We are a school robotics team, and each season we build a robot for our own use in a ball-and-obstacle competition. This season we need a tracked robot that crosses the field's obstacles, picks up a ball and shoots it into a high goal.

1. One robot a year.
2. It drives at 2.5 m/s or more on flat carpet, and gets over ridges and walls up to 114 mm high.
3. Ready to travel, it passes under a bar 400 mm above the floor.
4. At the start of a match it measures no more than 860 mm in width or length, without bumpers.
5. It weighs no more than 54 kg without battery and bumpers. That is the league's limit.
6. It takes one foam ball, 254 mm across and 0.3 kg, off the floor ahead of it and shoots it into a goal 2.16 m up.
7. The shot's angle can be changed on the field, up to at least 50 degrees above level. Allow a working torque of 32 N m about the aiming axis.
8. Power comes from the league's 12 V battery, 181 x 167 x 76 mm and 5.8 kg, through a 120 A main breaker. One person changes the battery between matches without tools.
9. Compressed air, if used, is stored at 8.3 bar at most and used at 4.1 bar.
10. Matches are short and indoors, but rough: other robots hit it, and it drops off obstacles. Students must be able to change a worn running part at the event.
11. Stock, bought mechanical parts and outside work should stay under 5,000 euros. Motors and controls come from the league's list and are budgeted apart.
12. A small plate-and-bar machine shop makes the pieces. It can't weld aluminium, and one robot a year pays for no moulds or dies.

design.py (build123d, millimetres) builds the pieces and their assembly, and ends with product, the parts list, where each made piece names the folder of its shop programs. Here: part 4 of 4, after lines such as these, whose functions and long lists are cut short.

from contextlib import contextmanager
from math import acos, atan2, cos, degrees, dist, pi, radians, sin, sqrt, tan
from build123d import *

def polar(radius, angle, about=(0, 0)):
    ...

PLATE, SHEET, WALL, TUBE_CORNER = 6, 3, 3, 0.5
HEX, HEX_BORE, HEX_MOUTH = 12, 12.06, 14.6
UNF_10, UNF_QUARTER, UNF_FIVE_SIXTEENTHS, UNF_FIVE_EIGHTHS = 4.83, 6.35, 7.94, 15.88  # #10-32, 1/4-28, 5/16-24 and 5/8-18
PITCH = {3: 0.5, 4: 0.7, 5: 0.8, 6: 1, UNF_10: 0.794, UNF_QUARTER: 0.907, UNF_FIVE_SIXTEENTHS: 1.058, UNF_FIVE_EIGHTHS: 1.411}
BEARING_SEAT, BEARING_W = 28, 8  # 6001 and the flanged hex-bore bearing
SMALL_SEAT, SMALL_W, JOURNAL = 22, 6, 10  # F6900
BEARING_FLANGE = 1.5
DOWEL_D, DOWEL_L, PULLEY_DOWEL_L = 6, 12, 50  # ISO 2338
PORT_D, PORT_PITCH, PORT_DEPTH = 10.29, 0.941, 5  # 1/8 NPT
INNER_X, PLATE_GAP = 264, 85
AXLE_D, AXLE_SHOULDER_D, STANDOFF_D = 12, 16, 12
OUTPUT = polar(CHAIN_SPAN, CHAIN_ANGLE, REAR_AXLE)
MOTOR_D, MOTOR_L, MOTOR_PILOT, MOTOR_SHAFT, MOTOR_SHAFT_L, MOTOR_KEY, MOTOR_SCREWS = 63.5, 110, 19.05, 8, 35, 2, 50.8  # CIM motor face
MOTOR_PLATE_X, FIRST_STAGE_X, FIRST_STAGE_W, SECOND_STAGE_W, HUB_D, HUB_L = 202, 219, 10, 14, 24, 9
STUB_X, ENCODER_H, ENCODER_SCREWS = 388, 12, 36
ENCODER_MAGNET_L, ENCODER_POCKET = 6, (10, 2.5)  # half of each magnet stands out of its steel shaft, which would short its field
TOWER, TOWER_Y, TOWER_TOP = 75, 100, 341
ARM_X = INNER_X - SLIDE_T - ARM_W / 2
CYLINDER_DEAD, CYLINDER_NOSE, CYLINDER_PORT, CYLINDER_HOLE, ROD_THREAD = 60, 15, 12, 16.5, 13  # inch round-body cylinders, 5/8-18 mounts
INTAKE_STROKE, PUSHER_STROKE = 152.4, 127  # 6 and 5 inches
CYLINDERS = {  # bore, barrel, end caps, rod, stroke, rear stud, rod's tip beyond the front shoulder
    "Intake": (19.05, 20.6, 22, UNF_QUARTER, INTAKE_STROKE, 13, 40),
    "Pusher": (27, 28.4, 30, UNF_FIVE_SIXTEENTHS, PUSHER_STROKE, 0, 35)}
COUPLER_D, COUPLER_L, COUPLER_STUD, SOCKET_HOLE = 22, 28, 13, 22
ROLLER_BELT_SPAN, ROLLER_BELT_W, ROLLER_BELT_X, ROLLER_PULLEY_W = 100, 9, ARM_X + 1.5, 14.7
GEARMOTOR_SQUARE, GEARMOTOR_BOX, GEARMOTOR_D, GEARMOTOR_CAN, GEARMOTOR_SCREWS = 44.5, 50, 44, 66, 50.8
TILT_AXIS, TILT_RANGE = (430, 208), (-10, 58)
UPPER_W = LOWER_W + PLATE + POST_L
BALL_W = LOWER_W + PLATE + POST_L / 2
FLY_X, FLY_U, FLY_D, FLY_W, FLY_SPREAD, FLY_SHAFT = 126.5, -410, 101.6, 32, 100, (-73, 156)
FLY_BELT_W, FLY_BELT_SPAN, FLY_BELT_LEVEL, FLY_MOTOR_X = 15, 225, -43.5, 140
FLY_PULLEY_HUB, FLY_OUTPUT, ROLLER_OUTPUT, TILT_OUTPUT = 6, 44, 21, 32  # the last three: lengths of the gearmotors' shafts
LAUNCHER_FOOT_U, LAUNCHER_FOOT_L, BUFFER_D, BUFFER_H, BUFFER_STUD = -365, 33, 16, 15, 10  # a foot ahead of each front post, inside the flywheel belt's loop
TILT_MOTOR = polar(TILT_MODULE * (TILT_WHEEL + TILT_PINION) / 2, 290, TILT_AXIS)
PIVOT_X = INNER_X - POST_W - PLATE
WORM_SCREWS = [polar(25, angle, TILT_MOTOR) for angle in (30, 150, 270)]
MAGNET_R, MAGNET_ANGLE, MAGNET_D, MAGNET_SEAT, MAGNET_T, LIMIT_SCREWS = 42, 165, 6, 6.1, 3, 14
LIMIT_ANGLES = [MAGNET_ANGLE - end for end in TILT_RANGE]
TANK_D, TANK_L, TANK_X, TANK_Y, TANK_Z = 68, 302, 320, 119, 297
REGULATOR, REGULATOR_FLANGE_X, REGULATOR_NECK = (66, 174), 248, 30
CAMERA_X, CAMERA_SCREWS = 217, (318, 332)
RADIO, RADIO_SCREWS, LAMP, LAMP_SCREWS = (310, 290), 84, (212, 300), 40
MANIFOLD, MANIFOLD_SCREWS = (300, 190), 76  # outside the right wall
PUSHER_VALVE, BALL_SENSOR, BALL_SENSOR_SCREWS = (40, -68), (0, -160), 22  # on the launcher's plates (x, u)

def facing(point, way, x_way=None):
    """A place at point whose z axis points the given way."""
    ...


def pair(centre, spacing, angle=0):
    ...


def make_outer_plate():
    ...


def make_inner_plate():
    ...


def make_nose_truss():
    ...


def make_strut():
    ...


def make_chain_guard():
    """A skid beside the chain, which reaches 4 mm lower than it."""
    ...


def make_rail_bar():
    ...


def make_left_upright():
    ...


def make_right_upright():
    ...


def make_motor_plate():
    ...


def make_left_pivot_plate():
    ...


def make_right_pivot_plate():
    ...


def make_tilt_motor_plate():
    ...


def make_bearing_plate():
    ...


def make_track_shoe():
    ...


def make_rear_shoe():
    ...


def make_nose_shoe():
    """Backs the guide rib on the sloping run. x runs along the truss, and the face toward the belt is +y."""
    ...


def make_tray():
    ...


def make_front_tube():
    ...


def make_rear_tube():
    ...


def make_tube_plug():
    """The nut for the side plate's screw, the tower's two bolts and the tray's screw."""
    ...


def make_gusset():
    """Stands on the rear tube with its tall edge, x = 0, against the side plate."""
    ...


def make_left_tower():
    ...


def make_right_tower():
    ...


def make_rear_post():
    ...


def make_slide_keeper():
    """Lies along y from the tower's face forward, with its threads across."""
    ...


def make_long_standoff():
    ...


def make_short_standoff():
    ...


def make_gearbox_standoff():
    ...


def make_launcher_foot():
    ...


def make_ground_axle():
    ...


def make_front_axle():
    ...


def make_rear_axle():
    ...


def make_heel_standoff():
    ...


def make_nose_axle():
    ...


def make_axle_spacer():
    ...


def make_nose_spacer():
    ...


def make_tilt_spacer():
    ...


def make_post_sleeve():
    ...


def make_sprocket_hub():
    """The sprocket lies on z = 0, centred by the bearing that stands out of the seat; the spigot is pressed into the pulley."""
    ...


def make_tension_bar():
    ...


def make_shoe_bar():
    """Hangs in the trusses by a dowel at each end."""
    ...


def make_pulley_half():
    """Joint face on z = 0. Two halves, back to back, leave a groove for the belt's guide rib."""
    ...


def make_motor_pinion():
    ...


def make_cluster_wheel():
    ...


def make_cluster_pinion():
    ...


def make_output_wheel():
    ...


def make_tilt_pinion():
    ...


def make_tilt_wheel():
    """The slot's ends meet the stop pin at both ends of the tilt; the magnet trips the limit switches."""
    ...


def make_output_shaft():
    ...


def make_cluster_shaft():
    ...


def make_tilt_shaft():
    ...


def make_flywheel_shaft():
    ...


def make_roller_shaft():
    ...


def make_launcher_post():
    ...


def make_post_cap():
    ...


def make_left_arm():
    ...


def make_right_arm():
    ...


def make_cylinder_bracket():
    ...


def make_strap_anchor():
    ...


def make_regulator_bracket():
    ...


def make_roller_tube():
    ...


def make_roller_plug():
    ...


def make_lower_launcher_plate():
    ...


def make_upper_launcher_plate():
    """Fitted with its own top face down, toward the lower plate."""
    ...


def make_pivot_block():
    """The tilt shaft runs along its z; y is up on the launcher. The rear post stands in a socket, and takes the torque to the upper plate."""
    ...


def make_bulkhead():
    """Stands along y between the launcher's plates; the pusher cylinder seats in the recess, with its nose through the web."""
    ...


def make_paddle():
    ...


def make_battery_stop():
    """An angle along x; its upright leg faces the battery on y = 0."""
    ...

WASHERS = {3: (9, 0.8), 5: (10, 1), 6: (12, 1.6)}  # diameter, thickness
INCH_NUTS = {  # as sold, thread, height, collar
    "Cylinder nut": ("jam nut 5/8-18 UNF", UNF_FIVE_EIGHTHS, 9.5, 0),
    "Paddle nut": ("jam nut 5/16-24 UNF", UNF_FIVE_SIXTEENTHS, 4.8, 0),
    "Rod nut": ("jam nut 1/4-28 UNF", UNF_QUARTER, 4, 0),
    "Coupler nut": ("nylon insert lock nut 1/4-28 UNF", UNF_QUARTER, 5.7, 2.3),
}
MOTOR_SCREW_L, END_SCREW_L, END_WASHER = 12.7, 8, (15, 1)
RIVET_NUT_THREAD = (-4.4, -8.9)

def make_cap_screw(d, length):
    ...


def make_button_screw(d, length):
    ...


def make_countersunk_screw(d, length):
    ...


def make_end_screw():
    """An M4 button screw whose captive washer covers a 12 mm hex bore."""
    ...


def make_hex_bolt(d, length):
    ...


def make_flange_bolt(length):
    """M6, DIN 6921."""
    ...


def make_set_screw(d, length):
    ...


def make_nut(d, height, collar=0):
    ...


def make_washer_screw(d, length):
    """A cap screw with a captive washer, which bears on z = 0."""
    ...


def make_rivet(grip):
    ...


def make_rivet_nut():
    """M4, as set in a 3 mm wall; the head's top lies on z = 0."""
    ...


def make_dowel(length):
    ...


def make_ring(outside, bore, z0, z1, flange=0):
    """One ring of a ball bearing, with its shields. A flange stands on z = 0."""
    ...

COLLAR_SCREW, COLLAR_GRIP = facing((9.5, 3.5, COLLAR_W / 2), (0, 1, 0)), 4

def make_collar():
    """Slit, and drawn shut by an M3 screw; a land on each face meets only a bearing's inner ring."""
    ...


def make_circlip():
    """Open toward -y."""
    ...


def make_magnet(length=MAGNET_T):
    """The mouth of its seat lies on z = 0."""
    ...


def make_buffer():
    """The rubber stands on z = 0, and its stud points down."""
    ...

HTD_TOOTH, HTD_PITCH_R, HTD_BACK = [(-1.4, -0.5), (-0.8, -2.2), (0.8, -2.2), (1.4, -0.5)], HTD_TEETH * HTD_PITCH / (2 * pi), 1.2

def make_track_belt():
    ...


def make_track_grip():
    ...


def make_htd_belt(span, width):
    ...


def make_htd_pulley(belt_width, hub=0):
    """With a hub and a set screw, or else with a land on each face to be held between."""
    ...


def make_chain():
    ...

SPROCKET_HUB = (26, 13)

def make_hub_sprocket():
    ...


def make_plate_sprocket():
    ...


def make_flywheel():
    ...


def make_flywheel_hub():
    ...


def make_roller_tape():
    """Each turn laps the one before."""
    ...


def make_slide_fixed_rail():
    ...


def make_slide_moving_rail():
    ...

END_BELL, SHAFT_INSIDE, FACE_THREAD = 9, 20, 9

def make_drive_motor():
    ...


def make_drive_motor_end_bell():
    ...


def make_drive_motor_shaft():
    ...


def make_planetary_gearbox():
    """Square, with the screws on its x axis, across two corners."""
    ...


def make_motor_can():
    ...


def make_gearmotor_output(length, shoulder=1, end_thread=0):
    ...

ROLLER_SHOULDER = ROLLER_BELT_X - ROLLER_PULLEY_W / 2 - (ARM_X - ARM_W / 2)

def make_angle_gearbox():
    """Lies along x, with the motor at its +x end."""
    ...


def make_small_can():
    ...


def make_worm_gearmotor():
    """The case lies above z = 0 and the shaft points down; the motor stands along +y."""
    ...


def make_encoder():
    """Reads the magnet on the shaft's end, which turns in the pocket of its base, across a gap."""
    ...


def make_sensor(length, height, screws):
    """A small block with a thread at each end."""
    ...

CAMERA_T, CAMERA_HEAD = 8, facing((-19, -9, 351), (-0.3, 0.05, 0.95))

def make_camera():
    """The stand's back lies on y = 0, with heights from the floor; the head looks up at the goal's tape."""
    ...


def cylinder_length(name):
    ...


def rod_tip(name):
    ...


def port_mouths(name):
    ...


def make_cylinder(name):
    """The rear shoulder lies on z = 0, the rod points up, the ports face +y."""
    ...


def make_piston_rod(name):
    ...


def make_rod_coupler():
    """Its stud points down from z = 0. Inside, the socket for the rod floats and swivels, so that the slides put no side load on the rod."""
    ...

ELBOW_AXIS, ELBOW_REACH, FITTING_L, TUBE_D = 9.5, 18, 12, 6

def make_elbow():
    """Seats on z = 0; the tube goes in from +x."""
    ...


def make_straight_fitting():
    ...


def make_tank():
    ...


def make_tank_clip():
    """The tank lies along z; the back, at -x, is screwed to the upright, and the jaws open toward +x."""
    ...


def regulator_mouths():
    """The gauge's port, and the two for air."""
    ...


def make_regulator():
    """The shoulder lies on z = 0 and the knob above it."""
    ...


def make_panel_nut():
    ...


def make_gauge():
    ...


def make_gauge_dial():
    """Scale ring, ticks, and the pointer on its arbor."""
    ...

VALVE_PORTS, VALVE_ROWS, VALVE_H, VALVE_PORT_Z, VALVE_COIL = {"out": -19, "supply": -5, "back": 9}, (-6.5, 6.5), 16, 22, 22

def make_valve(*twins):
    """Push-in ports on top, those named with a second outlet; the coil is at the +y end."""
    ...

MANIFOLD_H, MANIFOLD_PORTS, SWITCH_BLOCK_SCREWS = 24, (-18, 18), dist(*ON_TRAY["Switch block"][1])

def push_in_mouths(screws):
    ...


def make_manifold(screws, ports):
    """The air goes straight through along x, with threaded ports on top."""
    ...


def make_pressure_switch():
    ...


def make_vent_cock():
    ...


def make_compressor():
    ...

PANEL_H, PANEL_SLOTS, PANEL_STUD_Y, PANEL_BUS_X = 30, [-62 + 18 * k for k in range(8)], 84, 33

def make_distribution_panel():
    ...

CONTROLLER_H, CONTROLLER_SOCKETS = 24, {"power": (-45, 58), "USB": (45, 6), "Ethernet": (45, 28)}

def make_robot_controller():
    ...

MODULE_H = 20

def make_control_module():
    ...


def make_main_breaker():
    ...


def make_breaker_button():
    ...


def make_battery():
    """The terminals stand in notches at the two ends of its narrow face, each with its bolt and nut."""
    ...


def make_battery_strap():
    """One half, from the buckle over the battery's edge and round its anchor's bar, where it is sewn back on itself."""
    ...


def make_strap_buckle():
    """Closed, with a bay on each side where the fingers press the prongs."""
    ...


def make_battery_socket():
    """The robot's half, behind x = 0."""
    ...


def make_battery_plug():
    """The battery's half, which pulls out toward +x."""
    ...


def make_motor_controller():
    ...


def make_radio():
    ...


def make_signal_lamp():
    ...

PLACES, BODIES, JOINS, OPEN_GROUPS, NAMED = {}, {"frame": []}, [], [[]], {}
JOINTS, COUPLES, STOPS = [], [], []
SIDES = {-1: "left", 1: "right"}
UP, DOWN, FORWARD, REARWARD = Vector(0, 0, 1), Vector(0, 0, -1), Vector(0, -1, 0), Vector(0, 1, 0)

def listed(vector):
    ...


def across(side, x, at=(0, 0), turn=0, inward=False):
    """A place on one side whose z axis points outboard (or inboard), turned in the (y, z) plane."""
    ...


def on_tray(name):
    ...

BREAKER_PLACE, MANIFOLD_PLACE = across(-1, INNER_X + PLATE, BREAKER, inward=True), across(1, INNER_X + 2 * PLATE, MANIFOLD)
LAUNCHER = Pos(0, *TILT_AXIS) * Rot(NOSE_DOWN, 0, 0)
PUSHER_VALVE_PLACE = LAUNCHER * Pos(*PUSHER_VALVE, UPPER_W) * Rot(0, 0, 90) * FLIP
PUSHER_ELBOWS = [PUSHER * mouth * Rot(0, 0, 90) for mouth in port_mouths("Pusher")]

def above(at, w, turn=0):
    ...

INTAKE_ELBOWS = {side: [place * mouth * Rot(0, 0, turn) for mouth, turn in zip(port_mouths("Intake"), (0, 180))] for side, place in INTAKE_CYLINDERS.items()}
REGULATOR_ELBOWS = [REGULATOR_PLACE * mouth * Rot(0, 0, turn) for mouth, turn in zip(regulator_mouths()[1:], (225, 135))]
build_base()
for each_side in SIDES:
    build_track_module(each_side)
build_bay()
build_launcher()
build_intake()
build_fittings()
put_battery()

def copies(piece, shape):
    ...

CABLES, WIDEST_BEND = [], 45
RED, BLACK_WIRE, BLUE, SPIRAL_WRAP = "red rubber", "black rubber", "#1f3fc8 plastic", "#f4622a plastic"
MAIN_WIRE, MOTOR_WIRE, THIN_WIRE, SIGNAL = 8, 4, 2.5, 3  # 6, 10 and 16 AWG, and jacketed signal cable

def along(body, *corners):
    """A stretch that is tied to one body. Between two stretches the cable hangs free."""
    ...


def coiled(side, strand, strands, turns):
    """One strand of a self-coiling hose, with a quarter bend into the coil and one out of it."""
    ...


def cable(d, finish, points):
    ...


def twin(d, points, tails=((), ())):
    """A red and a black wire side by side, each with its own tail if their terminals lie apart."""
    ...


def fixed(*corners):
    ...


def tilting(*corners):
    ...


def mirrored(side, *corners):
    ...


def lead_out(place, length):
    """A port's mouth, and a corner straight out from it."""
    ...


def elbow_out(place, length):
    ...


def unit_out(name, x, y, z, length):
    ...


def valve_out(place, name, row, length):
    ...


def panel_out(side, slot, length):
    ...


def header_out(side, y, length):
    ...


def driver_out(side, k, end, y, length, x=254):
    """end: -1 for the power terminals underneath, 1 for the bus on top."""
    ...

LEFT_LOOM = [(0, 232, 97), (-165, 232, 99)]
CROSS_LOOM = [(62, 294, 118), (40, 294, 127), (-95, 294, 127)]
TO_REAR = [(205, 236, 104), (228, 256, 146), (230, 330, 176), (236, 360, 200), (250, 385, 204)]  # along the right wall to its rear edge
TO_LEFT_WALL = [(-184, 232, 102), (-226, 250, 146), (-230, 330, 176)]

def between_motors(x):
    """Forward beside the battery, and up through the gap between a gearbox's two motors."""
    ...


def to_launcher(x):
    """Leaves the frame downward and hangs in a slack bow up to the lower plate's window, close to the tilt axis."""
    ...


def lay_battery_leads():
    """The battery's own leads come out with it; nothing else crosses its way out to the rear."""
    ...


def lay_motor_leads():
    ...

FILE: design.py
def lay_control_leads():
    twin(THIN_WIRE, fixed(*panel_out(1, 3, 18), *unit_out("Robot controller", *CONTROLLER_SOCKETS["power"], CONTROLLER_H, 20)[::-1]))
    twin(THIN_WIRE, fixed(*panel_out(1, 2, 14), (170, 196, 76), *unit_out("Voltage regulator", -22, -12, MODULE_H - 4, 24)[::-1]))
    twin(THIN_WIRE, fixed(*panel_out(-1, 3, 28), (-160, 212, 90), *unit_out("Pneumatics module", -22, -14, MODULE_H - 4, 34)[::-1]))
    twin(MOTOR_WIRE, fixed(*unit_out("Pneumatics module", 22, 15, MODULE_H - 4, 42), (-96, 240, 96), (-70, 284, 116), (70, 284, 118), *between_motors(122)[::-1], (122, 428, 74), (96, 430, 70),
                           *lead_out(on_tray("Compressor") * facing((-48, 0, 34), (-1, 0, 0)), 17)[::-1]))
    cable(SIGNAL, BLACK_WIRE, fixed(*unit_out("Switch block", 0, 0, MANIFOLD_H + 17, 12), *unit_out("Pneumatics module", 22, -15, MODULE_H - 4, 30)[::-1]))
    cable(SIGNAL, BLACK_WIRE, fixed(*unit_out("Intake valve", 0, VALVE_COIL, VALVE_H + 2, 22), *unit_out("Pneumatics module", 22, -5, MODULE_H - 4, 24)[::-1]))
    bow, window = to_launcher(44)
    coil = (PUSHER_VALVE[0] + VALVE_COIL, PUSHER_VALVE[1])
    cable(SIGNAL, BLACK_WIRE, fixed(*unit_out("Pneumatics module", 22, 5, MODULE_H - 4, 46), (-100, 240, 102), (-84, 280, 124), (44, 276, 142), (44, 296, 148)) + bow[1:]
          + tilting(window[0], (44, -20, 20), (*coil, 50), (*coil, UPPER_W - VALVE_H - 2)))
    cable(SIGNAL, BLACK_WIRE, fixed(*header_out(-1, 42, 36), (42, 276, 146), (44, 296, 148)) + bow[1:] + tilting(window[0], (44, -20, 12), (40, -80, -4), (34, -130, -8), (0, -136, -8), (0, BALL_SENSOR[1] + 5.5, -8)))
    cable(10, SPIRAL_WRAP, bow + tilting(*window))
    for side in SIDES:
        home = [(-180, 232, 100), *LEFT_LOOM[::-1], *header_out(-1, 34, 36)[::-1]] if side < 0 else header_out(1, 40, 52)[::-1]
        cable(SIGNAL, BLACK_WIRE, fixed(*lead_out(across(side, MOTOR_PLATE_X - ENCODER_H, OUTPUT, inward=True), 12), *mirrored(side, (180, 330, 97), (180, 306, 114), (182, 256, 110)), *home))
    for k, angle in enumerate(LIMIT_ANGLES):
        lead = [(3 - PIVOT_X, *polar(MAGNET_R + r, angle, TILT_AXIS)) for r in (5.5, 28)]
        cable(SIGNAL, BLACK_WIRE, fixed(*lead, *[(-230, 352, 250)][:k], *TO_LEFT_WALL[::-1], *LEFT_LOOM[::-1], *header_out(-1, 26 - 8 * k, 32)[::-1]))
    cable(11, SPIRAL_WRAP, fixed(*LEFT_LOOM))
    cable(SIGNAL, BLACK_WIRE, fixed(*lead_out(across(1, PIVOT_X + PLATE + ENCODER_H, TILT_AXIS), 14), (266, 402, 204), *TO_REAR[::-1], *header_out(1, 30, 46)[::-1]))
    cable(4, BLACK_WIRE, fixed((CAMERA_X, TOWER_Y, 352), (CAMERA_X, 198, 352), (205, 196, 86), *unit_out("Robot controller", *CONTROLLER_SOCKETS["USB"], CONTROLLER_H, 22)[::-1]))
    wall = INNER_X + 2 * PLATE + 12
    for start, d, home in (((wall, RADIO[0] + 15, RADIO[1] - 31), SIGNAL, unit_out("Voltage regulator", -22, 12, MODULE_H - 4, 30)), ((wall, RADIO[0] - 10, RADIO[1] - 31), 5, unit_out("Robot controller", *CONTROLLER_SOCKETS["Ethernet"], CONTROLLER_H, 26)),
                           ((wall, LAMP[0], LAMP[1] - 14.5), SIGNAL, header_out(1, 20, 40))):
        cable(d, BLACK_WIRE, fixed(start, (*start[:2], 224), (wall, 388, 208), *TO_REAR[::-1], *home[::-1]))
    bus = "#d8d020 plastic"
    cable(SIGNAL, bus, fixed(*header_out(1, 8, 30), (222, 186, 104), (232, 190, 226), *driver_out(1, 0, 1, -8, 14)[::-1]))
    for side in SIDES:
        for k in range(3):
            cable(SIGNAL, bus, fixed(*driver_out(side, k, 1, 8, 12), *driver_out(side, k + 1, 1, -8, 12)[::-1]))
    crossing = [(226, 330, 226), (224, 316, 172), (186, 312, 164), (180, 298, 120)]
    cable(SIGNAL, bus, fixed(*driver_out(1, 3, 1, 8, 14), *crossing, *CROSS_LOOM, *mirrored(-1, *crossing[::-1]), *driver_out(-1, 3, 1, 8, 14)[::-1]))
    cable(SIGNAL, bus, fixed(*driver_out(-1, 0, 1, -8, 14), (-232, 192, 226), *unit_out("Pneumatics module", -22, 0, MODULE_H - 4, 60)[::-1]))
    cable(SIGNAL, bus, fixed(*unit_out("Pneumatics module", -22, 14, MODULE_H - 4, 42), (-90, 240, 94), *unit_out("Distribution panel", -PANEL_BUS_X, PANEL_STUD_Y, PANEL_H, 36)[::-1]))


def lay_hoses():
    block_out, block_in = [lead_out(on_tray("Switch block") * mouth, length) for mouth, length in zip(push_in_mouths(SWITCH_BLOCK_SCREWS), (34, 18))]
    manifold_out, manifold_in = [lead_out(MANIFOLD_PLACE * mouth, 56) for mouth in push_in_mouths(MANIFOLD_SCREWS)]
    tank = [lead_out(facing((-TANK_X, y, TANK_Z), way) * Pos(0, 0, FITTING_L), 20) for y, way in ((TANK_Y, FORWARD), (TANK_Y + TANK_L, REARWARD))]
    outlet = lead_out(on_tray("Compressor") * facing((27, 0, 96), (1, 0, 0)), 24)
    cable(TUBE_D, BLUE, fixed(*outlet, (213, 424, 112), (146, 408, 84), *between_motors(146), (90, 294, 124), (-60, 280, 116), (-90, 236, 92), *block_in[::-1]))
    cable(TUBE_D, BLUE, fixed(*block_out, (-192, 190, 104), (-196, 198, 368), (-274, 130, 354), (-292, 86, 322), *tank[0][::-1]))
    across_bay = [(226, 326, 176), (184, 304, 142), (90, 300, 134)]
    cable(TUBE_D, BLUE, fixed(*tank[1], (-304, 456, 346), (-266, 458, 364), (-200, 456, 368), (-206, 400, 340), (-240, 378, 280), (-240, 356, 196), *mirrored(-1, *across_bay), *across_bay[::-1], (244, 388, 188), *manifold_in[::-1]))
    cable(TUBE_D, BLUE, fixed(*manifold_out, (284, 130, 198), *elbow_out(REGULATOR_ELBOWS[0], 12)[::-1]))
    supply = [valve_out(on_tray("Intake valve"), "supply", row, 34) for row in (0, 1)]
    cable(TUBE_D, BLUE, fixed(*elbow_out(REGULATOR_ELBOWS[1], 14), (286, 140, 164), (286, 390, 168), (240, 390, 180), *across_bay, (-70, 286, 122), (-100, 236, 102), (-182, 226, 100), *supply[0][::-1]))
    # Only the pusher's supply crosses to the launcher. It and the pusher's feed lie over the roof in service loops
    roof, (bow, window) = UPPER_W + PLATE, to_launcher(-60)
    valve = lambda *port: [(LAUNCHER.inverse() * Pos(corner)).position for corner in valve_out(PUSHER_VALVE_PLACE, *port)]
    cable(TUBE_D, BLUE, fixed(*supply[1], (-170, 222, 92), (-96, 230, 96), (-60, 272, 146), (-60, 296, 148)) + bow[1:]
          + tilting(window[0], (-60, -20, 30), (-84, -4, 110), (-84, -14, roof + 30), (-60, -100, roof + 6), (70, -140, roof + 24), (146, -290, roof + 22), (160, -150, roof + 8), (84, -12, roof + 30), (84, -10, 84), *valve("supply", 0, 36)[::-1]))
    rear_port = [(LAUNCHER.inverse() * Pos(corner)).position for corner in elbow_out(PUSHER_ELBOWS[0], 30)]
    cable(TUBE_D, BLUE, tilting(*valve("out", 0, 24), (-60, -50, 96), (-70, -16, roof + 26), (20, -16, roof + 10), (90, -10, roof + 24), (100, 60, roof + 10), *rear_port[::-1]))
    cable(TUBE_D, BLUE, along("launcher", *valve_out(PUSHER_VALVE_PLACE, "back", 0, 16), *elbow_out(PUSHER_ELBOWS[1], 14)[::-1]))
    for side, row in ((-1, 0), (1, 1)):
        for k, name in enumerate(("out", "back")):
            strand, lane = coiled(side, k, 3 if side < 0 else 2, 5 if side < 0 else 7), Vector(0, 7 * k, 0)
            start = valve_out(on_tray("Intake valve"), name, row, 54 if side < 0 else 28)
            way = [(-184, 130 + 26 * k, 372), (-215, 140 + 8 * k, 364)] if side < 0 else [Vector(p) + lane for p in ((-166, 216, 88), (-90, 236, 102), (200, 234, 100), (228, 190, 170), (238, 200, 366), (243, 140, 354))]
            feed = fixed(*start, *way)
            cable(TUBE_D, BLUE, feed)
            if side < 0:
                tail = [(-254, -40, 320), (-ARM_X, -90, 323)] if k == 0 else [(-276, -22, 318), (-280, -44, 320)]
            else:
                tail = [(238, -82, 324), (220, -104, 308)] if k == 0 else [(252, -70, 334), (250, -94, 333)]
            cable(TUBE_D, BLACK_WIRE, feed[-1:] + strand + along("intake", *tail, *elbow_out(INTAKE_ELBOWS[side][k], 20 + (54 if side < 0 else 106) * k)[::-1]))


def lay_ties():
    """The tie round the camera's stand, and the tails of the two that hold the left coil."""
    left, right, front = CAMERA_X - 14, CAMERA_X + 14, TOWER_Y - CAMERA_T - 2
    cable(2, BLUE, fixed((left, TOWER_Y - 1, 325), (left - 2, front - 10, 325), (right + 16, front - 1, 325)))
    for x, lean in ((-276, 5), (-262, 14)):
        cable(1.5, "grey plastic", fixed((x, 124, 360), (x + 2, 124, 385), (x + lean, 124, 400)))


lay_battery_leads()
lay_motor_leads()
lay_control_leads()
lay_hoses()
lay_ties()

# What each piece is

ALUMINIUM, SHAFTING, FOLDING, STEEL, ACETAL = "aluminium 6061-T6", "aluminium 7075-T6", "aluminium 5052-H32", "steel C45", "acetal (POM)"
ORANGE, BARE, BLACK, WHITE, ZINC = "#f58a12 paint", "aluminium", "black plastic", "white plastic", "zinc steel"
STANDARDS = {"Cap screw": "ISO4762", "Black cap screw": "ISO4762", "Button screw": "ISO7380", "Countersunk screw": "ISO10642", "Hex bolt": "ISO4017",
             "Set screw": "ISO4026", "Nut": "ISO4032", "Lock nut": "ISO10511"}


def made(material, finish, *names):
    return {name: {"folder": name.lower().replace(" ", "_"), "material": material, "finish": finish} for name in names}


def unit(sold_as, *parts):
    """A bought unit; each part is its name, material, finish, grams and threads."""
    return {name: {"bought": sold_as, "material": material, "finish": finish, "grams": grams, **({"threads": threads} if threads else {})} for name, material, finish, grams, *threads in parts}


def thread(d, mouth, depth, male=False, pitch=None):
    """Runs from the mouth against its z axis."""
    return {"male": male, "d": d, "pitch": pitch or PITCH[d], "from": listed(mouth.position), "to": listed((mouth * Pos(0, 0, -depth)).position)}


def port(mouth, depth=PORT_DEPTH + 1):
    return thread(PORT_D, mouth, depth, pitch=PORT_PITCH)


def face_threads(screws, turn=0, d=5):
    return [thread(d, Pos(*p, 0), FACE_THREAD) for p in pair((0, 0), screws, turn)]


def air_cylinder(name, sold_as, barrel_grams, rod_grams):
    """It is held by its rear stud if it has one, or else by its nose."""
    rod, _, stud = CYLINDERS[name][3:6]
    top, length = (0, stud) if stud else (cylinder_length(name) + CYLINDER_NOSE, CYLINDER_NOSE)
    return unit(sold_as, (f"{name} cylinder", "stainless steel 304", "chrome", barrel_grams, thread(UNF_FIVE_EIGHTHS, Pos(0, 0, top), length, True), *map(port, port_mouths(name))),
                (f"{name} rod", "stainless steel 304", "chrome", rod_grams, thread(rod, Pos(0, 0, rod_tip(name)), ROD_THREAD, True)))


def sensor_threads(screws, height):
    return [thread(3, Pos(*p, height), height) for p in pair((0, 0), screws)]


def gearmotor(name, sold_as, grams, *output_threads):
    return unit(sold_as, (f"{name} gearbox", ALUMINIUM, "black paint", 250, *face_threads(GEARMOTOR_SCREWS)), (f"{name} motor", "steel", ZINC, grams), (f"{name} gearbox output", "steel", "steel", 60, *output_threads))


SPIGOT = thread(PORT_D, Pos(0, 0, 0), PORT_DEPTH, True, PORT_PITCH)
PULLEY_THREAD = thread(4, facing((0, HTD_PITCH_R - 2.7, 0), (0, 1, 0)), HTD_PITCH_R - 2.7 - HEX / 2)
PIECES = {
    **made(ALUMINIUM, ORANGE, "Tray", "Front tube", "Rear tube", "Inner plate", "Outer plate", "Nose truss", "Strut", "Left tower", "Right tower", "Rear post", "Left arm", "Right arm",
           "Bearing plate"),
    **made(ALUMINIUM, BARE, "Tube plug", "Rail bar", "Slide keeper", "Left upright", "Right upright", "Long standoff", "Short standoff", "Gearbox standoff", "Gusset", "Ground axle",
           "Nose axle", "Axle spacer", "Sprocket hub", "Tension bar", "Shoe bar", "Motor plate", "Battery stop", "Pivot block", "Bulkhead", "Launcher post", "Post cap", "Left pivot plate",
           "Right pivot plate", "Tilt motor plate", "Post sleeve", "Roller tube", "Roller plug", "Launcher foot"),
    **made(ALUMINIUM, "black paint", "Chain guard", "Paddle"),
    **made(ACETAL, BLACK, "Pulley half", "Track shoe", "Rear shoe", "Nose shoe"),
    **made("brass C360", "brass", "Nose spacer"),
    **made(STEEL, "blackened steel", "Rear axle", "Output shaft", "Cluster shaft", "Motor pinion", "Cluster wheel", "Cluster pinion", "Output wheel", "Tilt shaft", "Tilt pinion", "Tilt spacer"),
    **made(FOLDING, BARE, "Strap anchor", "Regulator bracket"),
    **made("PC", "clear", "Lower launcher plate", "Upper launcher plate"),
    **made(SHAFTING, BARE, "Flywheel shaft", "Tilt wheel", "Roller shaft", "Front axle", "Heel standoff"),
    **made(FOLDING, ORANGE, "Cylinder bracket"),
    **unit("flanged ball bearing, 12 mm hex bore, 28 x 8, shielded", ("Hex bearing outer ring", "steel", "steel", 17), ("Hex bearing inner ring", "steel", "steel", 9)),
    **unit("flanged ball bearing F6900ZZ", ("Flanged bearing outer ring", "steel", "steel", 8), ("Flanged bearing inner ring", "steel", "steel", 3)),
    "Ball bearing outer ring": {"bought": "BEARING 6001"},
    "Ball bearing inner ring": {"bought": "BEARING 6001"},
    **unit("clamping shaft collar, 12 mm hex bore", ("Collar", ALUMINIUM, BARE, 8, thread(3, COLLAR_SCREW * Pos(0, 0, -COLLAR_GRIP), 7))),
    "Circlip": {"bought": "DIN6799 9", "finish": "blackened spring steel"},
    **unit("track belt T10-1680, 50 wide, steel cords, guide rib and ribbed backing", ("Track belt", "TPU", WHITE, 520), ("Track grip", "rubber", "#3f8fdc rubber", 380)),
    **unit("roller chain 06B, 44 links with a connecting link", ("Chain", "steel", "blackened steel", 172)),
    **unit("sprocket 06B, 20 teeth, 12 mm hex bore", ("Hub sprocket", "steel", "blackened steel", 150, thread(5, facing((0, SPROCKET_HUB[0] / 2, SPROCKET_HUB[1] - 2), (0, 1, 0)), (SPROCKET_HUB[0] - HEX) / 2))),
    **unit("plate sprocket 06B, 20 teeth, bored 28 and drilled to order", ("Plate sprocket", "steel", "blackened steel", 80)),
    **unit("timing belt HTD 550-5M-15", ("Flywheel belt", "rubber", "black rubber", 32)),
    **unit("timing belt HTD 300-5M-9", ("Roller belt", "rubber", "black rubber", 11)),
    **unit("timing pulley HTD 5M, 20 teeth, 15 wide, 12 mm hex bore", ("Flywheel pulley", ALUMINIUM, BARE, 36, PULLEY_THREAD)),
    **unit("timing pulley HTD 5M, 20 teeth, 9 wide, 12 mm hex bore", ("Roller pulley", ALUMINIUM, BARE, 22)),
    **unit("wheel 4 inch, rubber tread on a plastic core, with hex hub", ("Flywheel", "PP", "#8f9094 plastic", 150), ("Flywheel hub", ALUMINIUM, BARE, 50)),
    **unit("rubber buffer 16 x 15, 60 Shore A, with a bonded steel stud M5 x 10", ("Buffer", "rubber NBR", "black rubber", 7, thread(5, Pos(0, 0, 0), BUFFER_STUD, True))),
    **unit("grip tape, 25 wide", ("Roller tape", "rubber", "#3c4f9e rubber", 55)),
    **unit("three-member ball-bearing slide 45 x 250, 45 kg a pair", ("Slide fixed rail", "steel", ZINC, 190), ("Slide moving rail", "steel", ZINC, 100)),
    **unit("brushed DC motor CIM, 12 V 337 W, 5330 rpm, 2.41 N m at stall", ("Drive motor", "steel", "black paint", 1160, *face_threads(MOTOR_SCREWS, 90, UNF_10)), ("Drive motor end bell", ALUMINIUM, BARE, 70), ("Drive motor shaft", "steel", "steel", 22)),
    **gearmotor("Flywheel", "775 motor 12 V 347 W, 18730 rpm, 0.71 N m at stall, on a 3:1 planetary gearbox", 360),
    **gearmotor("Roller", "550 motor 12 V 250 W, 19300 rpm, 0.49 N m at stall, on a 10:1 right-angle gearbox", 220, thread(4, Pos(0, 0, ROLLER_OUTPUT), FACE_THREAD)),
    **unit("self-locking worm gear motor 12 V 60 W, 30 rpm, 11 N m, 15 N m at stall",
           ("Tilt gearmotor", ALUMINIUM, "dark grey paint", 1000, *[thread(5, facing((y - TILT_MOTOR[0], z - TILT_MOTOR[1], 0), DOWN), FACE_THREAD) for y, z in WORM_SCREWS]), ("Tilt gearmotor output", "steel", "steel", 80)),
    **unit("magnetic encoder 5 V, 4096 counts, hollow base", ("Encoder", "PC", BLACK, 12)),
    **unit("magnetic limit switch 5 V", ("Limit switch", "ABS", BLACK, 4, *sensor_threads(LIMIT_SCREWS, 6))),
    **unit("photoelectric sensor 5 V", ("Ball sensor", "ABS", BLACK, 15, *sensor_threads(BALL_SENSOR_SCREWS, 12))),
    "Magnet": {"bought": "MAGNET 6x3"},
    **unit("rod magnet 6 x 6, N35, magnetised across its diameter", ("Encoder magnet", "steel", "steel", 1.3)),
    **unit("USB camera 5 V with ring light and stand", ("Camera", "ABS", BLACK, 90)),
    **air_cylinder("Intake", "round-body air cylinder, 3/4 inch bore, 6 inch stroke, double acting, 17 bar", 150, 70),
    **air_cylinder("Pusher", "round-body air cylinder, 1-1/16 inch bore, 5 inch stroke, double acting, 17 bar", 190, 100),
    **unit("self-aligning rod coupler 1/4-28 UNF, 1.5 mm of float and 2 degrees",
           ("Rod coupler", "steel", ZINC, 60, thread(UNF_QUARTER, Pos(0, 0, 0), COUPLER_STUD, True), thread(UNF_QUARTER, Pos(0, 0, COUPLER_L), ROD_THREAD))),
    **{name: {"bought": sold_as, "material": "steel", "finish": ZINC, "threads": [thread(d, Pos(0, 0, height + collar), height + collar)]} for name, (sold_as, d, height, collar) in INCH_NUTS.items()},
    **unit("push-in elbow 1/8 NPT, 6 mm tube, white", ("White elbow", "PBT-GF30", WHITE, 9, SPIGOT)),
    **unit("push-in elbow 1/8 NPT, 6 mm tube, black", ("Black elbow", "PBT-GF30", BLACK, 9, SPIGOT)),
    **unit("push-in fitting 1/8 NPT, 6 mm tube", ("Straight fitting", "PBT-GF30", WHITE, 8, SPIGOT)),
    **unit("air tank 0.8 l, 8.6 bar", ("Air tank", "PP", BLACK, 290, port(Pos(0, 0, TANK_L)), port(facing((0, 0, 0), DOWN)))),
    **unit("spring clip for a 68 mm air tank", ("Tank clip", "PA6", WHITE, 75)),
    **unit("relieving pressure regulator 1/8 NPT, set to 4.1 bar", ("Regulator", "zinc", BLACK, 160, thread(REGULATOR_NECK, Pos(0, 0, 12), 12, True, 1.5), *map(port, regulator_mouths()))),
    **unit("panel nut M30x1.5", ("Panel nut", "acetal (POM)", BLACK, 4, thread(REGULATOR_NECK, Pos(0, 0, 7), 7, pitch=1.5))),
    **unit("pressure gauge 40 mm, 11 bar, 1/8 NPT", ("Gauge", "steel", "black paint", 55, SPIGOT), ("Gauge dial", ALUMINIUM, "white paint", 0.3)),
    **unit("solenoid valve 5/2, 12 V 0.4 W, with a through supply, twin push-in outlets and exhaust throttles", ("Intake valve", ALUMINIUM, "light grey paint", 70)),
    **unit("solenoid valve 5/2, 12 V 0.4 W, with push-in ports and exhaust throttles", ("Pusher valve", ALUMINIUM, "light grey paint", 70)),
    **unit("air manifold, two 1/8 NPT and two push-in ports", ("Manifold", ALUMINIUM, BARE, 85, *[port(Pos(x, 0, MANIFOLD_H)) for x in MANIFOLD_PORTS])),
    **unit("air manifold, one 1/8 NPT and two push-in ports", ("Switch block", ALUMINIUM, BARE, 45, port(Pos(0, 0, MANIFOLD_H)))),
    **unit("pressure switch 6.2 to 8.3 bar", ("Pressure switch", "brass C360", "brass", 45, SPIGOT)),
    **unit("vent cock 1/8 NPT", ("Vent cock", "brass C360", "brass", 24, SPIGOT)),
    **unit("air compressor 12 V 110 W, 8.3 bar, with relief valve", ("Compressor", ALUMINIUM, "dark grey paint", 1150)),
    **unit("power distribution panel 12 V, sixteen branch breakers to 40 A, CAN with terminator", ("Distribution panel", "ABS", BLACK, 650)),
    **unit("robot controller 12 V 15 W, with gyro", ("Robot controller", "ABS", "grey plastic", 350)),
    **unit("pneumatics control module 12 V 20 A", ("Pneumatics module", "ABS", BLACK, 60)),
    **unit("voltage regulator module, 12 V and 5 V, 2 A", ("Voltage regulator", "ABS", BLACK, 50)),
    **unit("motor controller 12 V 60 A, CAN", ("Motor controller", ALUMINIUM, "black paint", 90)),
    **unit("main circuit breaker 120 A with its off button", ("Main breaker", "bakelite", BLACK, 130), ("Breaker button", "ABS", "red plastic", 2)),
    **unit("sealed lead battery 12 V 18 Ah", ("Battery", "ABS", BLACK, 5800)),
    **unit("battery connector pair, 120 A", ("Battery socket", "PC", "red plastic", 35), ("Battery plug", "PC", "red plastic", 35)),
    **unit("webbing strap 25 wide with sewn loops and an adjustable side-release buckle, 250 N", ("Battery strap", "fabric", "black plastic", 6), ("Strap buckle", ACETAL, BLACK, 8)),
    **unit("wireless bridge 12 V 6 W", ("Radio", "ABS", WHITE, 150)),
    **unit("signal lamp 12 V 1 W, amber", ("Signal lamp", "PC", "#ff8a00 plastic", 45)),
    "Dowel": {"bought": f"ISO2338 {DOWEL_D}x{DOWEL_L}"},
    "Pulley dowel": {"bought": f"ISO2338 {DOWEL_D}x{PULLEY_DOWEL_L}"},
    **{f"Rivet grip {grip}": {"bought": f"blind rivet 4.8 x {length}, dome, aluminium", "material": ALUMINIUM, "finish": BARE, "grams": 1.2, "set": True} for grip, length in ((6, 10), (7, 12))},
    **{f"Rivet grip {grip}": {"bought": f"blind rivet 4.8 x {length}, dome, steel", "material": "steel", "finish": ZINC, "grams": 3, "set": True} for grip, length in ((9, 16), (15, 20))},
    "Rivet nut": {"bought": "blind rivet nut M4, reduced head, sheet 0.5-3, steel", "material": "steel", "finish": ZINC, "grams": 1.1, "set": True,
                  "threads": [thread(4, Pos(0, 0, RIVET_NUT_THREAD[0]), RIVET_NUT_THREAD[0] - RIVET_NUT_THREAD[1])]},
    **unit("hex flange bolt M6 x 20, class 8.8, serrated, DIN 6921", ("Flange bolt M6x20", "steel", ZINC, 8.9, thread(6, Pos(0, 0, -2), 18, True))),
    **unit("socket cap screw #10-32 UNF, 1/2 inch long", ("Motor screw", "steel", ZINC, 3.2, thread(UNF_10, Pos(0, 0, 0), MOTOR_SCREW_L, True))),
    **unit("button screw M4 with a captive 15 mm washer and locking patch, 8 long", ("End screw", "steel", ZINC, 2.6, thread(4, Pos(0, 0, 0), END_SCREW_L, True))),
    # Thread locker would crack polycarbonate, so these screws have a nylon patch
    **{f"Washer screw M{d}x{length}": {"bought": f"socket cap screw M{d}x{length} with captive washer and locking patch, ISO 10644", "material": "steel", "finish": ZINC, "threads": [thread(d, Pos(0, 0, 0), length - WASHERS[d][1], True)]}
       for d, length in ((3, 8), (5, 12), (5, 16), (6, 20))},
    # Without a lock nut, these go into metal with medium thread locker, or have a patch beside plastics; the joins leave that out
    **{name: {"bought": f"{STANDARDS[kind]} {size}", "finish": "blackened steel" if kind.startswith(("Black", "Set")) else ZINC}
       for name in PLACES for kind, _, size in [name.rpartition(" ")] if kind in STANDARDS},
}

DRIVES = [
    # 2.9 m/s. Both motors of a gearbox drive its track through 7.98:1; "by" names only the upper one
    *[{"joint": f"{hand} track", "by": NAMED[f"{hand} upper motor"], "rated": 10, "peak": 37, "speed": 4000} for hand in SIDES.values()],
    *[{"joint": f"{hand} flywheels", "by": NAMED[f"{hand} flywheel motor"], "rated": 0.4, "peak": 2, "speed": 37400} for hand in SIDES.values()],  # 33 m/s at the rims
    {"joint": "roller", "by": NAMED["roller motor"], "rated": 0.9, "peak": 4.2, "speed": 11500},  # 5 m/s at the tape; rated at its breaker's 20 A
    {"joint": "tilt", "by": NAMED["tilt motor"], "rated": 32, "peak": 43, "speed": 60, "brake": True},  # there is no brake: the worm locks itself
    # Two 3/4 inch bores at 4.1 bar, drawing in and pushing out; "by" names only the left cylinder
    {"joint": "intake", "by": NAMED["left", "cylinder"], "rated": 208, "peak": 234, "speed": 300},
    {"joint": "pusher", "by": NAMED["pusher"], "rated": 214, "peak": 234, "speed": 400},
]

if __name__ == "__main__":
    assembly = Compound(children=[
        *copies("Tray", make_tray()),  # Tray
        *copies("Front tube", make_front_tube()),  # Front tube
        *copies("Rear tube", make_rear_tube()),  # Rear tube
        *copies("Tube plug", make_tube_plug()),  # Tube plug
        *copies("Gusset", make_gusset()),  # Gusset
        *copies("Inner plate", make_inner_plate()),  # Inner plate
        *copies("Outer plate", make_outer_plate()),  # Outer plate
        *copies("Nose truss", make_nose_truss()),  # Nose truss
        *copies("Strut", make_strut()),  # Strut
        *copies("Chain guard", make_chain_guard()),  # Chain guard
        *copies("Left tower", make_left_tower()),  # Left tower
        *copies("Right tower", make_right_tower()),  # Right tower
        *copies("Rear post", make_rear_post()),  # Rear post
        *copies("Rail bar", make_rail_bar()),  # Rail bar
        *copies("Slide keeper", make_slide_keeper()),  # Slide keeper
        *copies("Left upright", make_left_upright()),  # Left upright
        *copies("Right upright", make_right_upright()),  # Right upright
        *copies("Long standoff", make_long_standoff()),  # Long standoff
        *copies("Short standoff", make_short_standoff()),  # Short standoff
        *copies("Gearbox standoff", make_gearbox_standoff()),  # Gearbox standoff
        *copies("Pulley half", make_pulley_half()),  # Pulley half
        *copies("Track shoe", make_track_shoe()),  # Track shoe
        *copies("Rear shoe", make_rear_shoe()),  # Rear shoe
        *copies("Nose shoe", make_nose_shoe()),  # Nose shoe
        *copies("Front axle", make_front_axle()),  # Front axle
        *copies("Ground axle", make_ground_axle()),  # Ground axle
        *copies("Rear axle", make_rear_axle()),  # Rear axle
        *copies("Heel standoff", make_heel_standoff()),  # Heel standoff
        *copies("Nose axle", make_nose_axle()),  # Nose axle
        *copies("Axle spacer", make_axle_spacer()),  # Axle spacer
        *copies("Nose spacer", make_nose_spacer()),  # Nose spacer
        *copies("Sprocket hub", make_sprocket_hub()),  # Sprocket hub
        *copies("Tension bar", make_tension_bar()),  # Tension bar
        *copies("Shoe bar", make_shoe_bar()),  # Shoe bar
        *copies("Motor plate", make_motor_plate()),  # Motor plate
        *copies("Output shaft", make_output_shaft()),  # Output shaft
        *copies("Cluster shaft", make_cluster_shaft()),  # Cluster shaft
        *copies("Motor pinion", make_motor_pinion()),  # Motor pinion
        *copies("Cluster wheel", make_cluster_wheel()),  # Cluster wheel
        *copies("Cluster pinion", make_cluster_pinion()),  # Cluster pinion
        *copies("Output wheel", make_output_wheel()),  # Output wheel
        *copies("Battery stop", make_battery_stop()),  # Battery stop
        *copies("Strap anchor", make_strap_anchor()),  # Strap anchor
        *copies("Lower launcher plate", make_lower_launcher_plate()),  # Lower launcher plate
        *copies("Upper launcher plate", make_upper_launcher_plate()),  # Upper launcher plate
        *copies("Pivot block", make_pivot_block()),  # Pivot block
        *copies("Tilt shaft", make_tilt_shaft()),  # Tilt shaft
        *copies("Bulkhead", make_bulkhead()),  # Bulkhead
        *copies("Paddle", make_paddle()),  # Paddle
        *copies("Launcher post", make_launcher_post()),  # Launcher post
        *copies("Post cap", make_post_cap()),  # Post cap
        *copies("Launcher foot", make_launcher_foot()),  # Launcher foot
        *copies("Flywheel shaft", make_flywheel_shaft()),  # Flywheel shaft
        *copies("Tilt wheel", make_tilt_wheel()),  # Tilt wheel
        *copies("Tilt pinion", make_tilt_pinion()),  # Tilt pinion
        *copies("Left pivot plate", make_left_pivot_plate()),  # Left pivot plate
        *copies("Right pivot plate", make_right_pivot_plate()),  # Right pivot plate
        *copies("Tilt motor plate", make_tilt_motor_plate()),  # Tilt motor plate
        *copies("Post sleeve", make_post_sleeve()),  # Post sleeve
        *copies("Tilt spacer", make_tilt_spacer()),  # Tilt spacer
        *copies("Left arm", make_left_arm()),  # Left arm
        *copies("Right arm", make_right_arm()),  # Right arm
        *copies("Bearing plate", make_bearing_plate()),  # Bearing plate
        *copies("Cylinder bracket", make_cylinder_bracket()),  # Cylinder bracket
        *copies("Roller tube", make_roller_tube()),  # Roller tube
        *copies("Roller plug", make_roller_plug()),  # Roller plug
        *copies("Roller shaft", make_roller_shaft()),  # Roller shaft
        *copies("Regulator bracket", make_regulator_bracket()),  # Regulator bracket
        *copies("Hex bearing outer ring", make_ring(BEARING_SEAT, 18.6, BEARING_FLANGE - BEARING_W, BEARING_FLANGE, 31)),  # Hex bearing outer ring
        *copies("Hex bearing inner ring", make_ring(18, HEX_BORE, BEARING_FLANGE - BEARING_W, BEARING_FLANGE)),  # Hex bearing inner ring
        *copies("Flanged bearing outer ring", make_ring(SMALL_SEAT, 14.8, BEARING_FLANGE - SMALL_W, BEARING_FLANGE, 25)),  # Flanged bearing outer ring
        *copies("Flanged bearing inner ring", make_ring(14.2, JOURNAL, BEARING_FLANGE - SMALL_W, BEARING_FLANGE)),  # Flanged bearing inner ring
        *copies("Slide fixed rail", make_slide_fixed_rail()),  # Slide fixed rail
        *copies("Slide moving rail", make_slide_moving_rail()),  # Slide moving rail
        *copies("Motor controller", make_motor_controller()),  # Motor controller
        *copies("Collar", make_collar()),  # Collar
        *copies("Drive motor", make_drive_motor()),  # Drive motor
        *copies("Drive motor end bell", make_drive_motor_end_bell()),  # Drive motor end bell
        *copies("Drive motor shaft", make_drive_motor_shaft()),  # Drive motor shaft
        *copies("Encoder magnet", make_magnet(ENCODER_MAGNET_L)),  # Encoder magnet
        *copies("Encoder", make_encoder()),  # Encoder
        *copies("Hub sprocket", make_hub_sprocket()),  # Hub sprocket
        *copies("Ball bearing outer ring", make_ring(BEARING_SEAT, 17.7, 0, BEARING_W)),  # Ball bearing outer ring
        *copies("Ball bearing inner ring", make_ring(17.1, AXLE_D, 0, BEARING_W)),  # Ball bearing inner ring
        *copies("Plate sprocket", make_plate_sprocket()),  # Plate sprocket
        *copies("Chain", make_chain()),  # Chain
        *copies("Track belt", make_track_belt()),  # Track belt
        *copies("Track grip", make_track_grip()),  # Track grip

        *copies("Circlip", make_circlip()),  # Circlip
        *copies("Distribution panel", make_distribution_panel()),  # Distribution panel
        *copies("Robot controller", make_robot_controller()),  # Robot controller
        *copies("Pneumatics module", make_control_module()),  # Pneumatics module
        *copies("Voltage regulator", make_control_module()),  # Voltage regulator
        *copies("Intake valve", make_valve("out", "supply", "back")),  # Intake valve
        *copies("Manifold", make_manifold(MANIFOLD_SCREWS, MANIFOLD_PORTS)),  # Manifold
        *copies("Switch block", make_manifold(SWITCH_BLOCK_SCREWS, [0])),  # Switch block
        *copies("Main breaker", make_main_breaker()),  # Main breaker
        *copies("Breaker button", make_breaker_button()),  # Breaker button
        *copies("Compressor", make_compressor()),  # Compressor
        *copies("Pressure switch", make_pressure_switch()),  # Pressure switch
        *copies("Vent cock", make_vent_cock()),  # Vent cock
        *copies("Gauge", make_gauge()),  # Gauge
        *copies("Gauge dial", make_gauge_dial()),  # Gauge dial
        *copies("Battery", make_battery()),  # Battery
        *copies("Battery strap", make_battery_strap()),  # Battery strap
        *copies("Strap buckle", make_strap_buckle()),  # Strap buckle
        *copies("Battery socket", make_battery_socket()),  # Battery socket
        *copies("Battery plug", make_battery_plug()),  # Battery plug
        *copies("Ball sensor", make_sensor(30, 12, BALL_SENSOR_SCREWS)),  # Ball sensor
        *copies("Pusher cylinder", make_cylinder("Pusher")),  # Pusher cylinder
        *copies("Pusher rod", make_piston_rod("Pusher")),  # Pusher rod
        *copies("Cylinder nut", make_nut(*INCH_NUTS["Cylinder nut"][1:])),  # Cylinder nut
        *copies("Paddle nut", make_nut(*INCH_NUTS["Paddle nut"][1:])),  # Paddle nut
        *copies("Rod nut", make_nut(*INCH_NUTS["Rod nut"][1:])),  # Rod nut
        *copies("Coupler nut", make_nut(*INCH_NUTS["Coupler nut"][1:])),  # Coupler nut
        *copies("White elbow", make_elbow()),  # White elbow
        *copies("Flywheel gearbox", make_planetary_gearbox()),  # Flywheel gearbox
        *copies("Flywheel motor", make_motor_can()),  # Flywheel motor
        *copies("Flywheel gearbox output", make_gearmotor_output(FLY_OUTPUT)),  # Flywheel gearbox output
        *copies("Flywheel", make_flywheel()),  # Flywheel
        *copies("Flywheel hub", make_flywheel_hub()),  # Flywheel hub
        *copies("Flywheel pulley", make_htd_pulley(FLY_BELT_W, FLY_PULLEY_HUB)),  # Flywheel pulley
        *copies("Buffer", make_buffer()),  # Buffer
        *copies("Pusher valve", make_valve()),  # Pusher valve
        *copies("Flywheel belt", make_htd_belt(FLY_BELT_SPAN, FLY_BELT_W)),  # Flywheel belt
        *copies("Magnet", make_magnet()),  # Magnet
        *copies("Limit switch", make_sensor(20, 6, LIMIT_SCREWS)),  # Limit switch
        *copies("Tilt gearmotor", make_worm_gearmotor()),  # Tilt gearmotor
        *copies("Tilt gearmotor output", make_gearmotor_output(TILT_OUTPUT)),  # Tilt gearmotor output
        *copies("Roller gearbox", make_angle_gearbox()),  # Roller gearbox
        *copies("Roller motor", make_small_can()),  # Roller motor
        *copies("Roller gearbox output", make_gearmotor_output(ROLLER_OUTPUT, ROLLER_SHOULDER, FACE_THREAD)),  # Roller gearbox output
        *copies("Roller pulley", make_htd_pulley(ROLLER_BELT_W)),  # Roller pulley
        *copies("Intake cylinder", make_cylinder("Intake")),  # Intake cylinder
        *copies("Intake rod", make_piston_rod("Intake")),  # Intake rod
        *copies("Rod coupler", make_rod_coupler()),  # Rod coupler
        *copies("Roller belt", make_htd_belt(ROLLER_BELT_SPAN, ROLLER_BELT_W)),  # Roller belt
        *copies("Roller tape", make_roller_tape()),  # Roller tape
        *copies("Tank clip", make_tank_clip()),  # Tank clip
        *copies("Air tank", make_tank()),  # Air tank
        *copies("Straight fitting", make_straight_fitting()),  # Straight fitting
        *copies("Regulator", make_regulator()),  # Regulator
        *copies("Black elbow", make_elbow()),  # Black elbow
        *copies("Panel nut", make_panel_nut()),  # Panel nut
        *copies("Camera", make_camera()),  # Camera
        *copies("Radio", make_radio()),  # Radio
        *copies("Signal lamp", make_signal_lamp()),  # Signal lamp
        *copies("Black cap screw M4x16", make_cap_screw(4, 16)),  # Black cap screw M4x16
        *copies("Button screw M4x6", make_button_screw(4, 6)),  # Button screw M4x6
        *copies("Button screw M4x10", make_button_screw(4, 10)),  # Button screw M4x10
        *copies("Button screw M5x10", make_button_screw(5, 10)),  # Button screw M5x10
        *copies("Button screw M5x12", make_button_screw(5, 12)),  # Button screw M5x12
        *copies("Button screw M5x16", make_button_screw(5, 16)),  # Button screw M5x16
        *copies("Button screw M5x20", make_button_screw(5, 20)),  # Button screw M5x20
        *copies("Button screw M5x30", make_button_screw(5, 30)),  # Button screw M5x30
        *copies("Button screw M5x40", make_button_screw(5, 40)),  # Button screw M5x40
        *copies("Button screw M5x60", make_button_screw(5, 60)),  # Button screw M5x60
        *copies("Cap screw M3x8", make_cap_screw(3, 8)),  # Cap screw M3x8
        *copies("Cap screw M3x10", make_cap_screw(3, 10)),  # Cap screw M3x10
        *copies("Cap screw M3x12", make_cap_screw(3, 12)),  # Cap screw M3x12
        *copies("Cap screw M3x20", make_cap_screw(3, 20)),  # Cap screw M3x20
        *copies("Cap screw M4x10", make_cap_screw(4, 10)),  # Cap screw M4x10
        *copies("Cap screw M4x16", make_cap_screw(4, 16)),  # Cap screw M4x16
        *copies("Cap screw M4x20", make_cap_screw(4, 20)),  # Cap screw M4x20
        *copies("Cap screw M5x12", make_cap_screw(5, 12)),  # Cap screw M5x12
        *copies("Cap screw M5x16", make_cap_screw(5, 16)),  # Cap screw M5x16
        *copies("Cap screw M5x20", make_cap_screw(5, 20)),  # Cap screw M5x20
        *copies("Cap screw M5x25", make_cap_screw(5, 25)),  # Cap screw M5x25
        *copies("Cap screw M5x30", make_cap_screw(5, 30)),  # Cap screw M5x30
        *copies("Cap screw M5x40", make_cap_screw(5, 40)),  # Cap screw M5x40
        *copies("Cap screw M6x16", make_cap_screw(6, 16)),  # Cap screw M6x16
        *copies("Cap screw M6x20", make_cap_screw(6, 20)),  # Cap screw M6x20
        *copies("Countersunk screw M5x20", make_countersunk_screw(5, 20)),  # Countersunk screw M5x20
        *copies("Motor screw", make_cap_screw(UNF_10, MOTOR_SCREW_L)),  # Motor screw
        *copies("End screw", make_end_screw()),  # End screw
        *copies("Dowel", make_dowel(DOWEL_L)),  # Dowel
        *copies("Pulley dowel", make_dowel(PULLEY_DOWEL_L)),  # Pulley dowel
        *copies("Flange bolt M6x20", make_flange_bolt(20)),  # Flange bolt M6x20
        *copies("Hex bolt M5x80", make_hex_bolt(5, 80)),  # Hex bolt M5x80
        *copies("Hex bolt M6x20", make_hex_bolt(6, 20)),  # Hex bolt M6x20
        *copies("Lock nut M4", make_nut(4, 3.2, 1.8)),  # Lock nut M4
        *copies("Lock nut M5", make_nut(5, 4.7, 1.5)),  # Lock nut M5
        *copies("Nut M5", make_nut(5, 4.7)),  # Nut M5
        *copies("Rivet grip 15", make_rivet(15)),  # Rivet grip 15
        *copies("Rivet grip 6", make_rivet(6)),  # Rivet grip 6
        *copies("Rivet grip 7", make_rivet(7)),  # Rivet grip 7
        *copies("Rivet grip 9", make_rivet(9)),  # Rivet grip 9
        *copies("Rivet nut", make_rivet_nut()),  # Rivet nut
        *copies("Set screw M4x4", make_set_screw(4, 4)),  # Set screw M4x4
        *copies("Set screw M4x6", make_set_screw(4, 6)),  # Set screw M4x6
        *copies("Set screw M5x6", make_set_screw(5, 6)),  # Set screw M5x6
        *copies("Set screw M5x16", make_set_screw(5, 16)),  # Set screw M5x16
        *copies("Washer screw M3x8", make_washer_screw(3, 8)),  # Washer screw M3x8
        *copies("Washer screw M5x12", make_washer_screw(5, 12)),  # Washer screw M5x12
        *copies("Washer screw M5x16", make_washer_screw(5, 16)),  # Washer screw M5x16
        *copies("Washer screw M6x20", make_washer_screw(6, 20)),  # Washer screw M6x20
    ])

    product = {
        "name": "Tracked FRC competition robot",
        "yearly": 1,
        "pieces": PIECES,
        "bodies": BODIES,
        "joins": JOINS,
        "joints": JOINTS,
        "stops": STOPS,
        "couples": COUPLES,
        "drives": DRIVES,
        "tools": [{"on": "Lower launcher plate-1", "at": listed(above((0, FLY_U), BALL_W).position), "payload_kg": 0.3}],  # the ball, between the flywheels
        "rolls": {"along": listed(FORWARD), "wheels": [[f"{hand} {name}", *NAMED[f"{hand} {name}"]] for hand in SIDES.values() for name in ("track", "middle pulley", "front pulley")], "driven_by": "left track"},
        # 12 V, 120 A: battery, plug, main breaker (its button is the stop, and cuts all current), distribution panel.
        # 12 V from the panel to eight motor controllers, and on to their motors: on the left wall roller (20 A, through a coiled
        #   2 x 1.5 mm2 cable), lower and upper track motor (40 A each) and tilt (20 A); on the right wall lower and upper track
        #   motor and right and left flywheel (40 A each). The frame carries no current.
        # 12 V, 10 A: robot controller. Its 5 V inputs take three encoders, two limit switches and the ball sensor; it also
        #   serves the camera (USB), the radio (Ethernet) and the signal lamp, and disables all outputs when the radio is lost.
        # 12 V, 20 A: pneumatics module, for the compressor, the pressure switch and both valves.
        # 12 V, 2 A, regulated: radio. The CAN bus runs from the controller through the motor controllers and the module to the
        #   panel's CAN socket; the controller and the panel each end it with 120 ohms.
        # Air at 8.3 bar, all on the frame: compressor, switch block, tank, manifold, regulator. At 4.1 bar: intake valve, pusher valve
        #   and the three cylinders. The stop leaves the air stored; the cock outside the right wall lets it out.
        "cables": CABLES,
        "order": OPEN_GROUPS[0],
        "show": [
            {"move": {"tilt": TILT_RANGE[0], "intake": INTAKE_STROKE, "left track": 400, "right track": 400}, "seconds": 1.2},
            {"move": {"roller": 1080, "left flywheels": 720, "right flywheels": -720}, "seconds": 1, "steady": True},
            {"move": {"intake": 0, "roller": 1800, "left flywheels": 1440, "right flywheels": -1440}, "seconds": 0.8, "steady": True},
            {"move": {"tilt": 50, "left track": 100, "right track": 100}, "seconds": 1.2},
            {"move": {"left flywheels": -720, "right flywheels": 720, "pusher": PUSHER_STROKE}, "seconds": 1, "steady": True},
            {"move": {"tilt": 0, "pusher": 0, "left track": 0, "right track": 0}, "seconds": 1},
        ],
        "spec": {
            "volts": 12,
            "grams": 54000,
            "loads": [{"in": "Air tank-1", "bar": 8.3}, {"joint": "tilt", "newton_metres": 32}],
            "flows": [{"of": "air", "bar": 8.3, "in": [-TANK_X, TANK_Y - 6, TANK_Z], "out": [-TANK_X, TANK_Y + TANK_L + 6, TANK_Z], "bore": 4}],
        },
    }
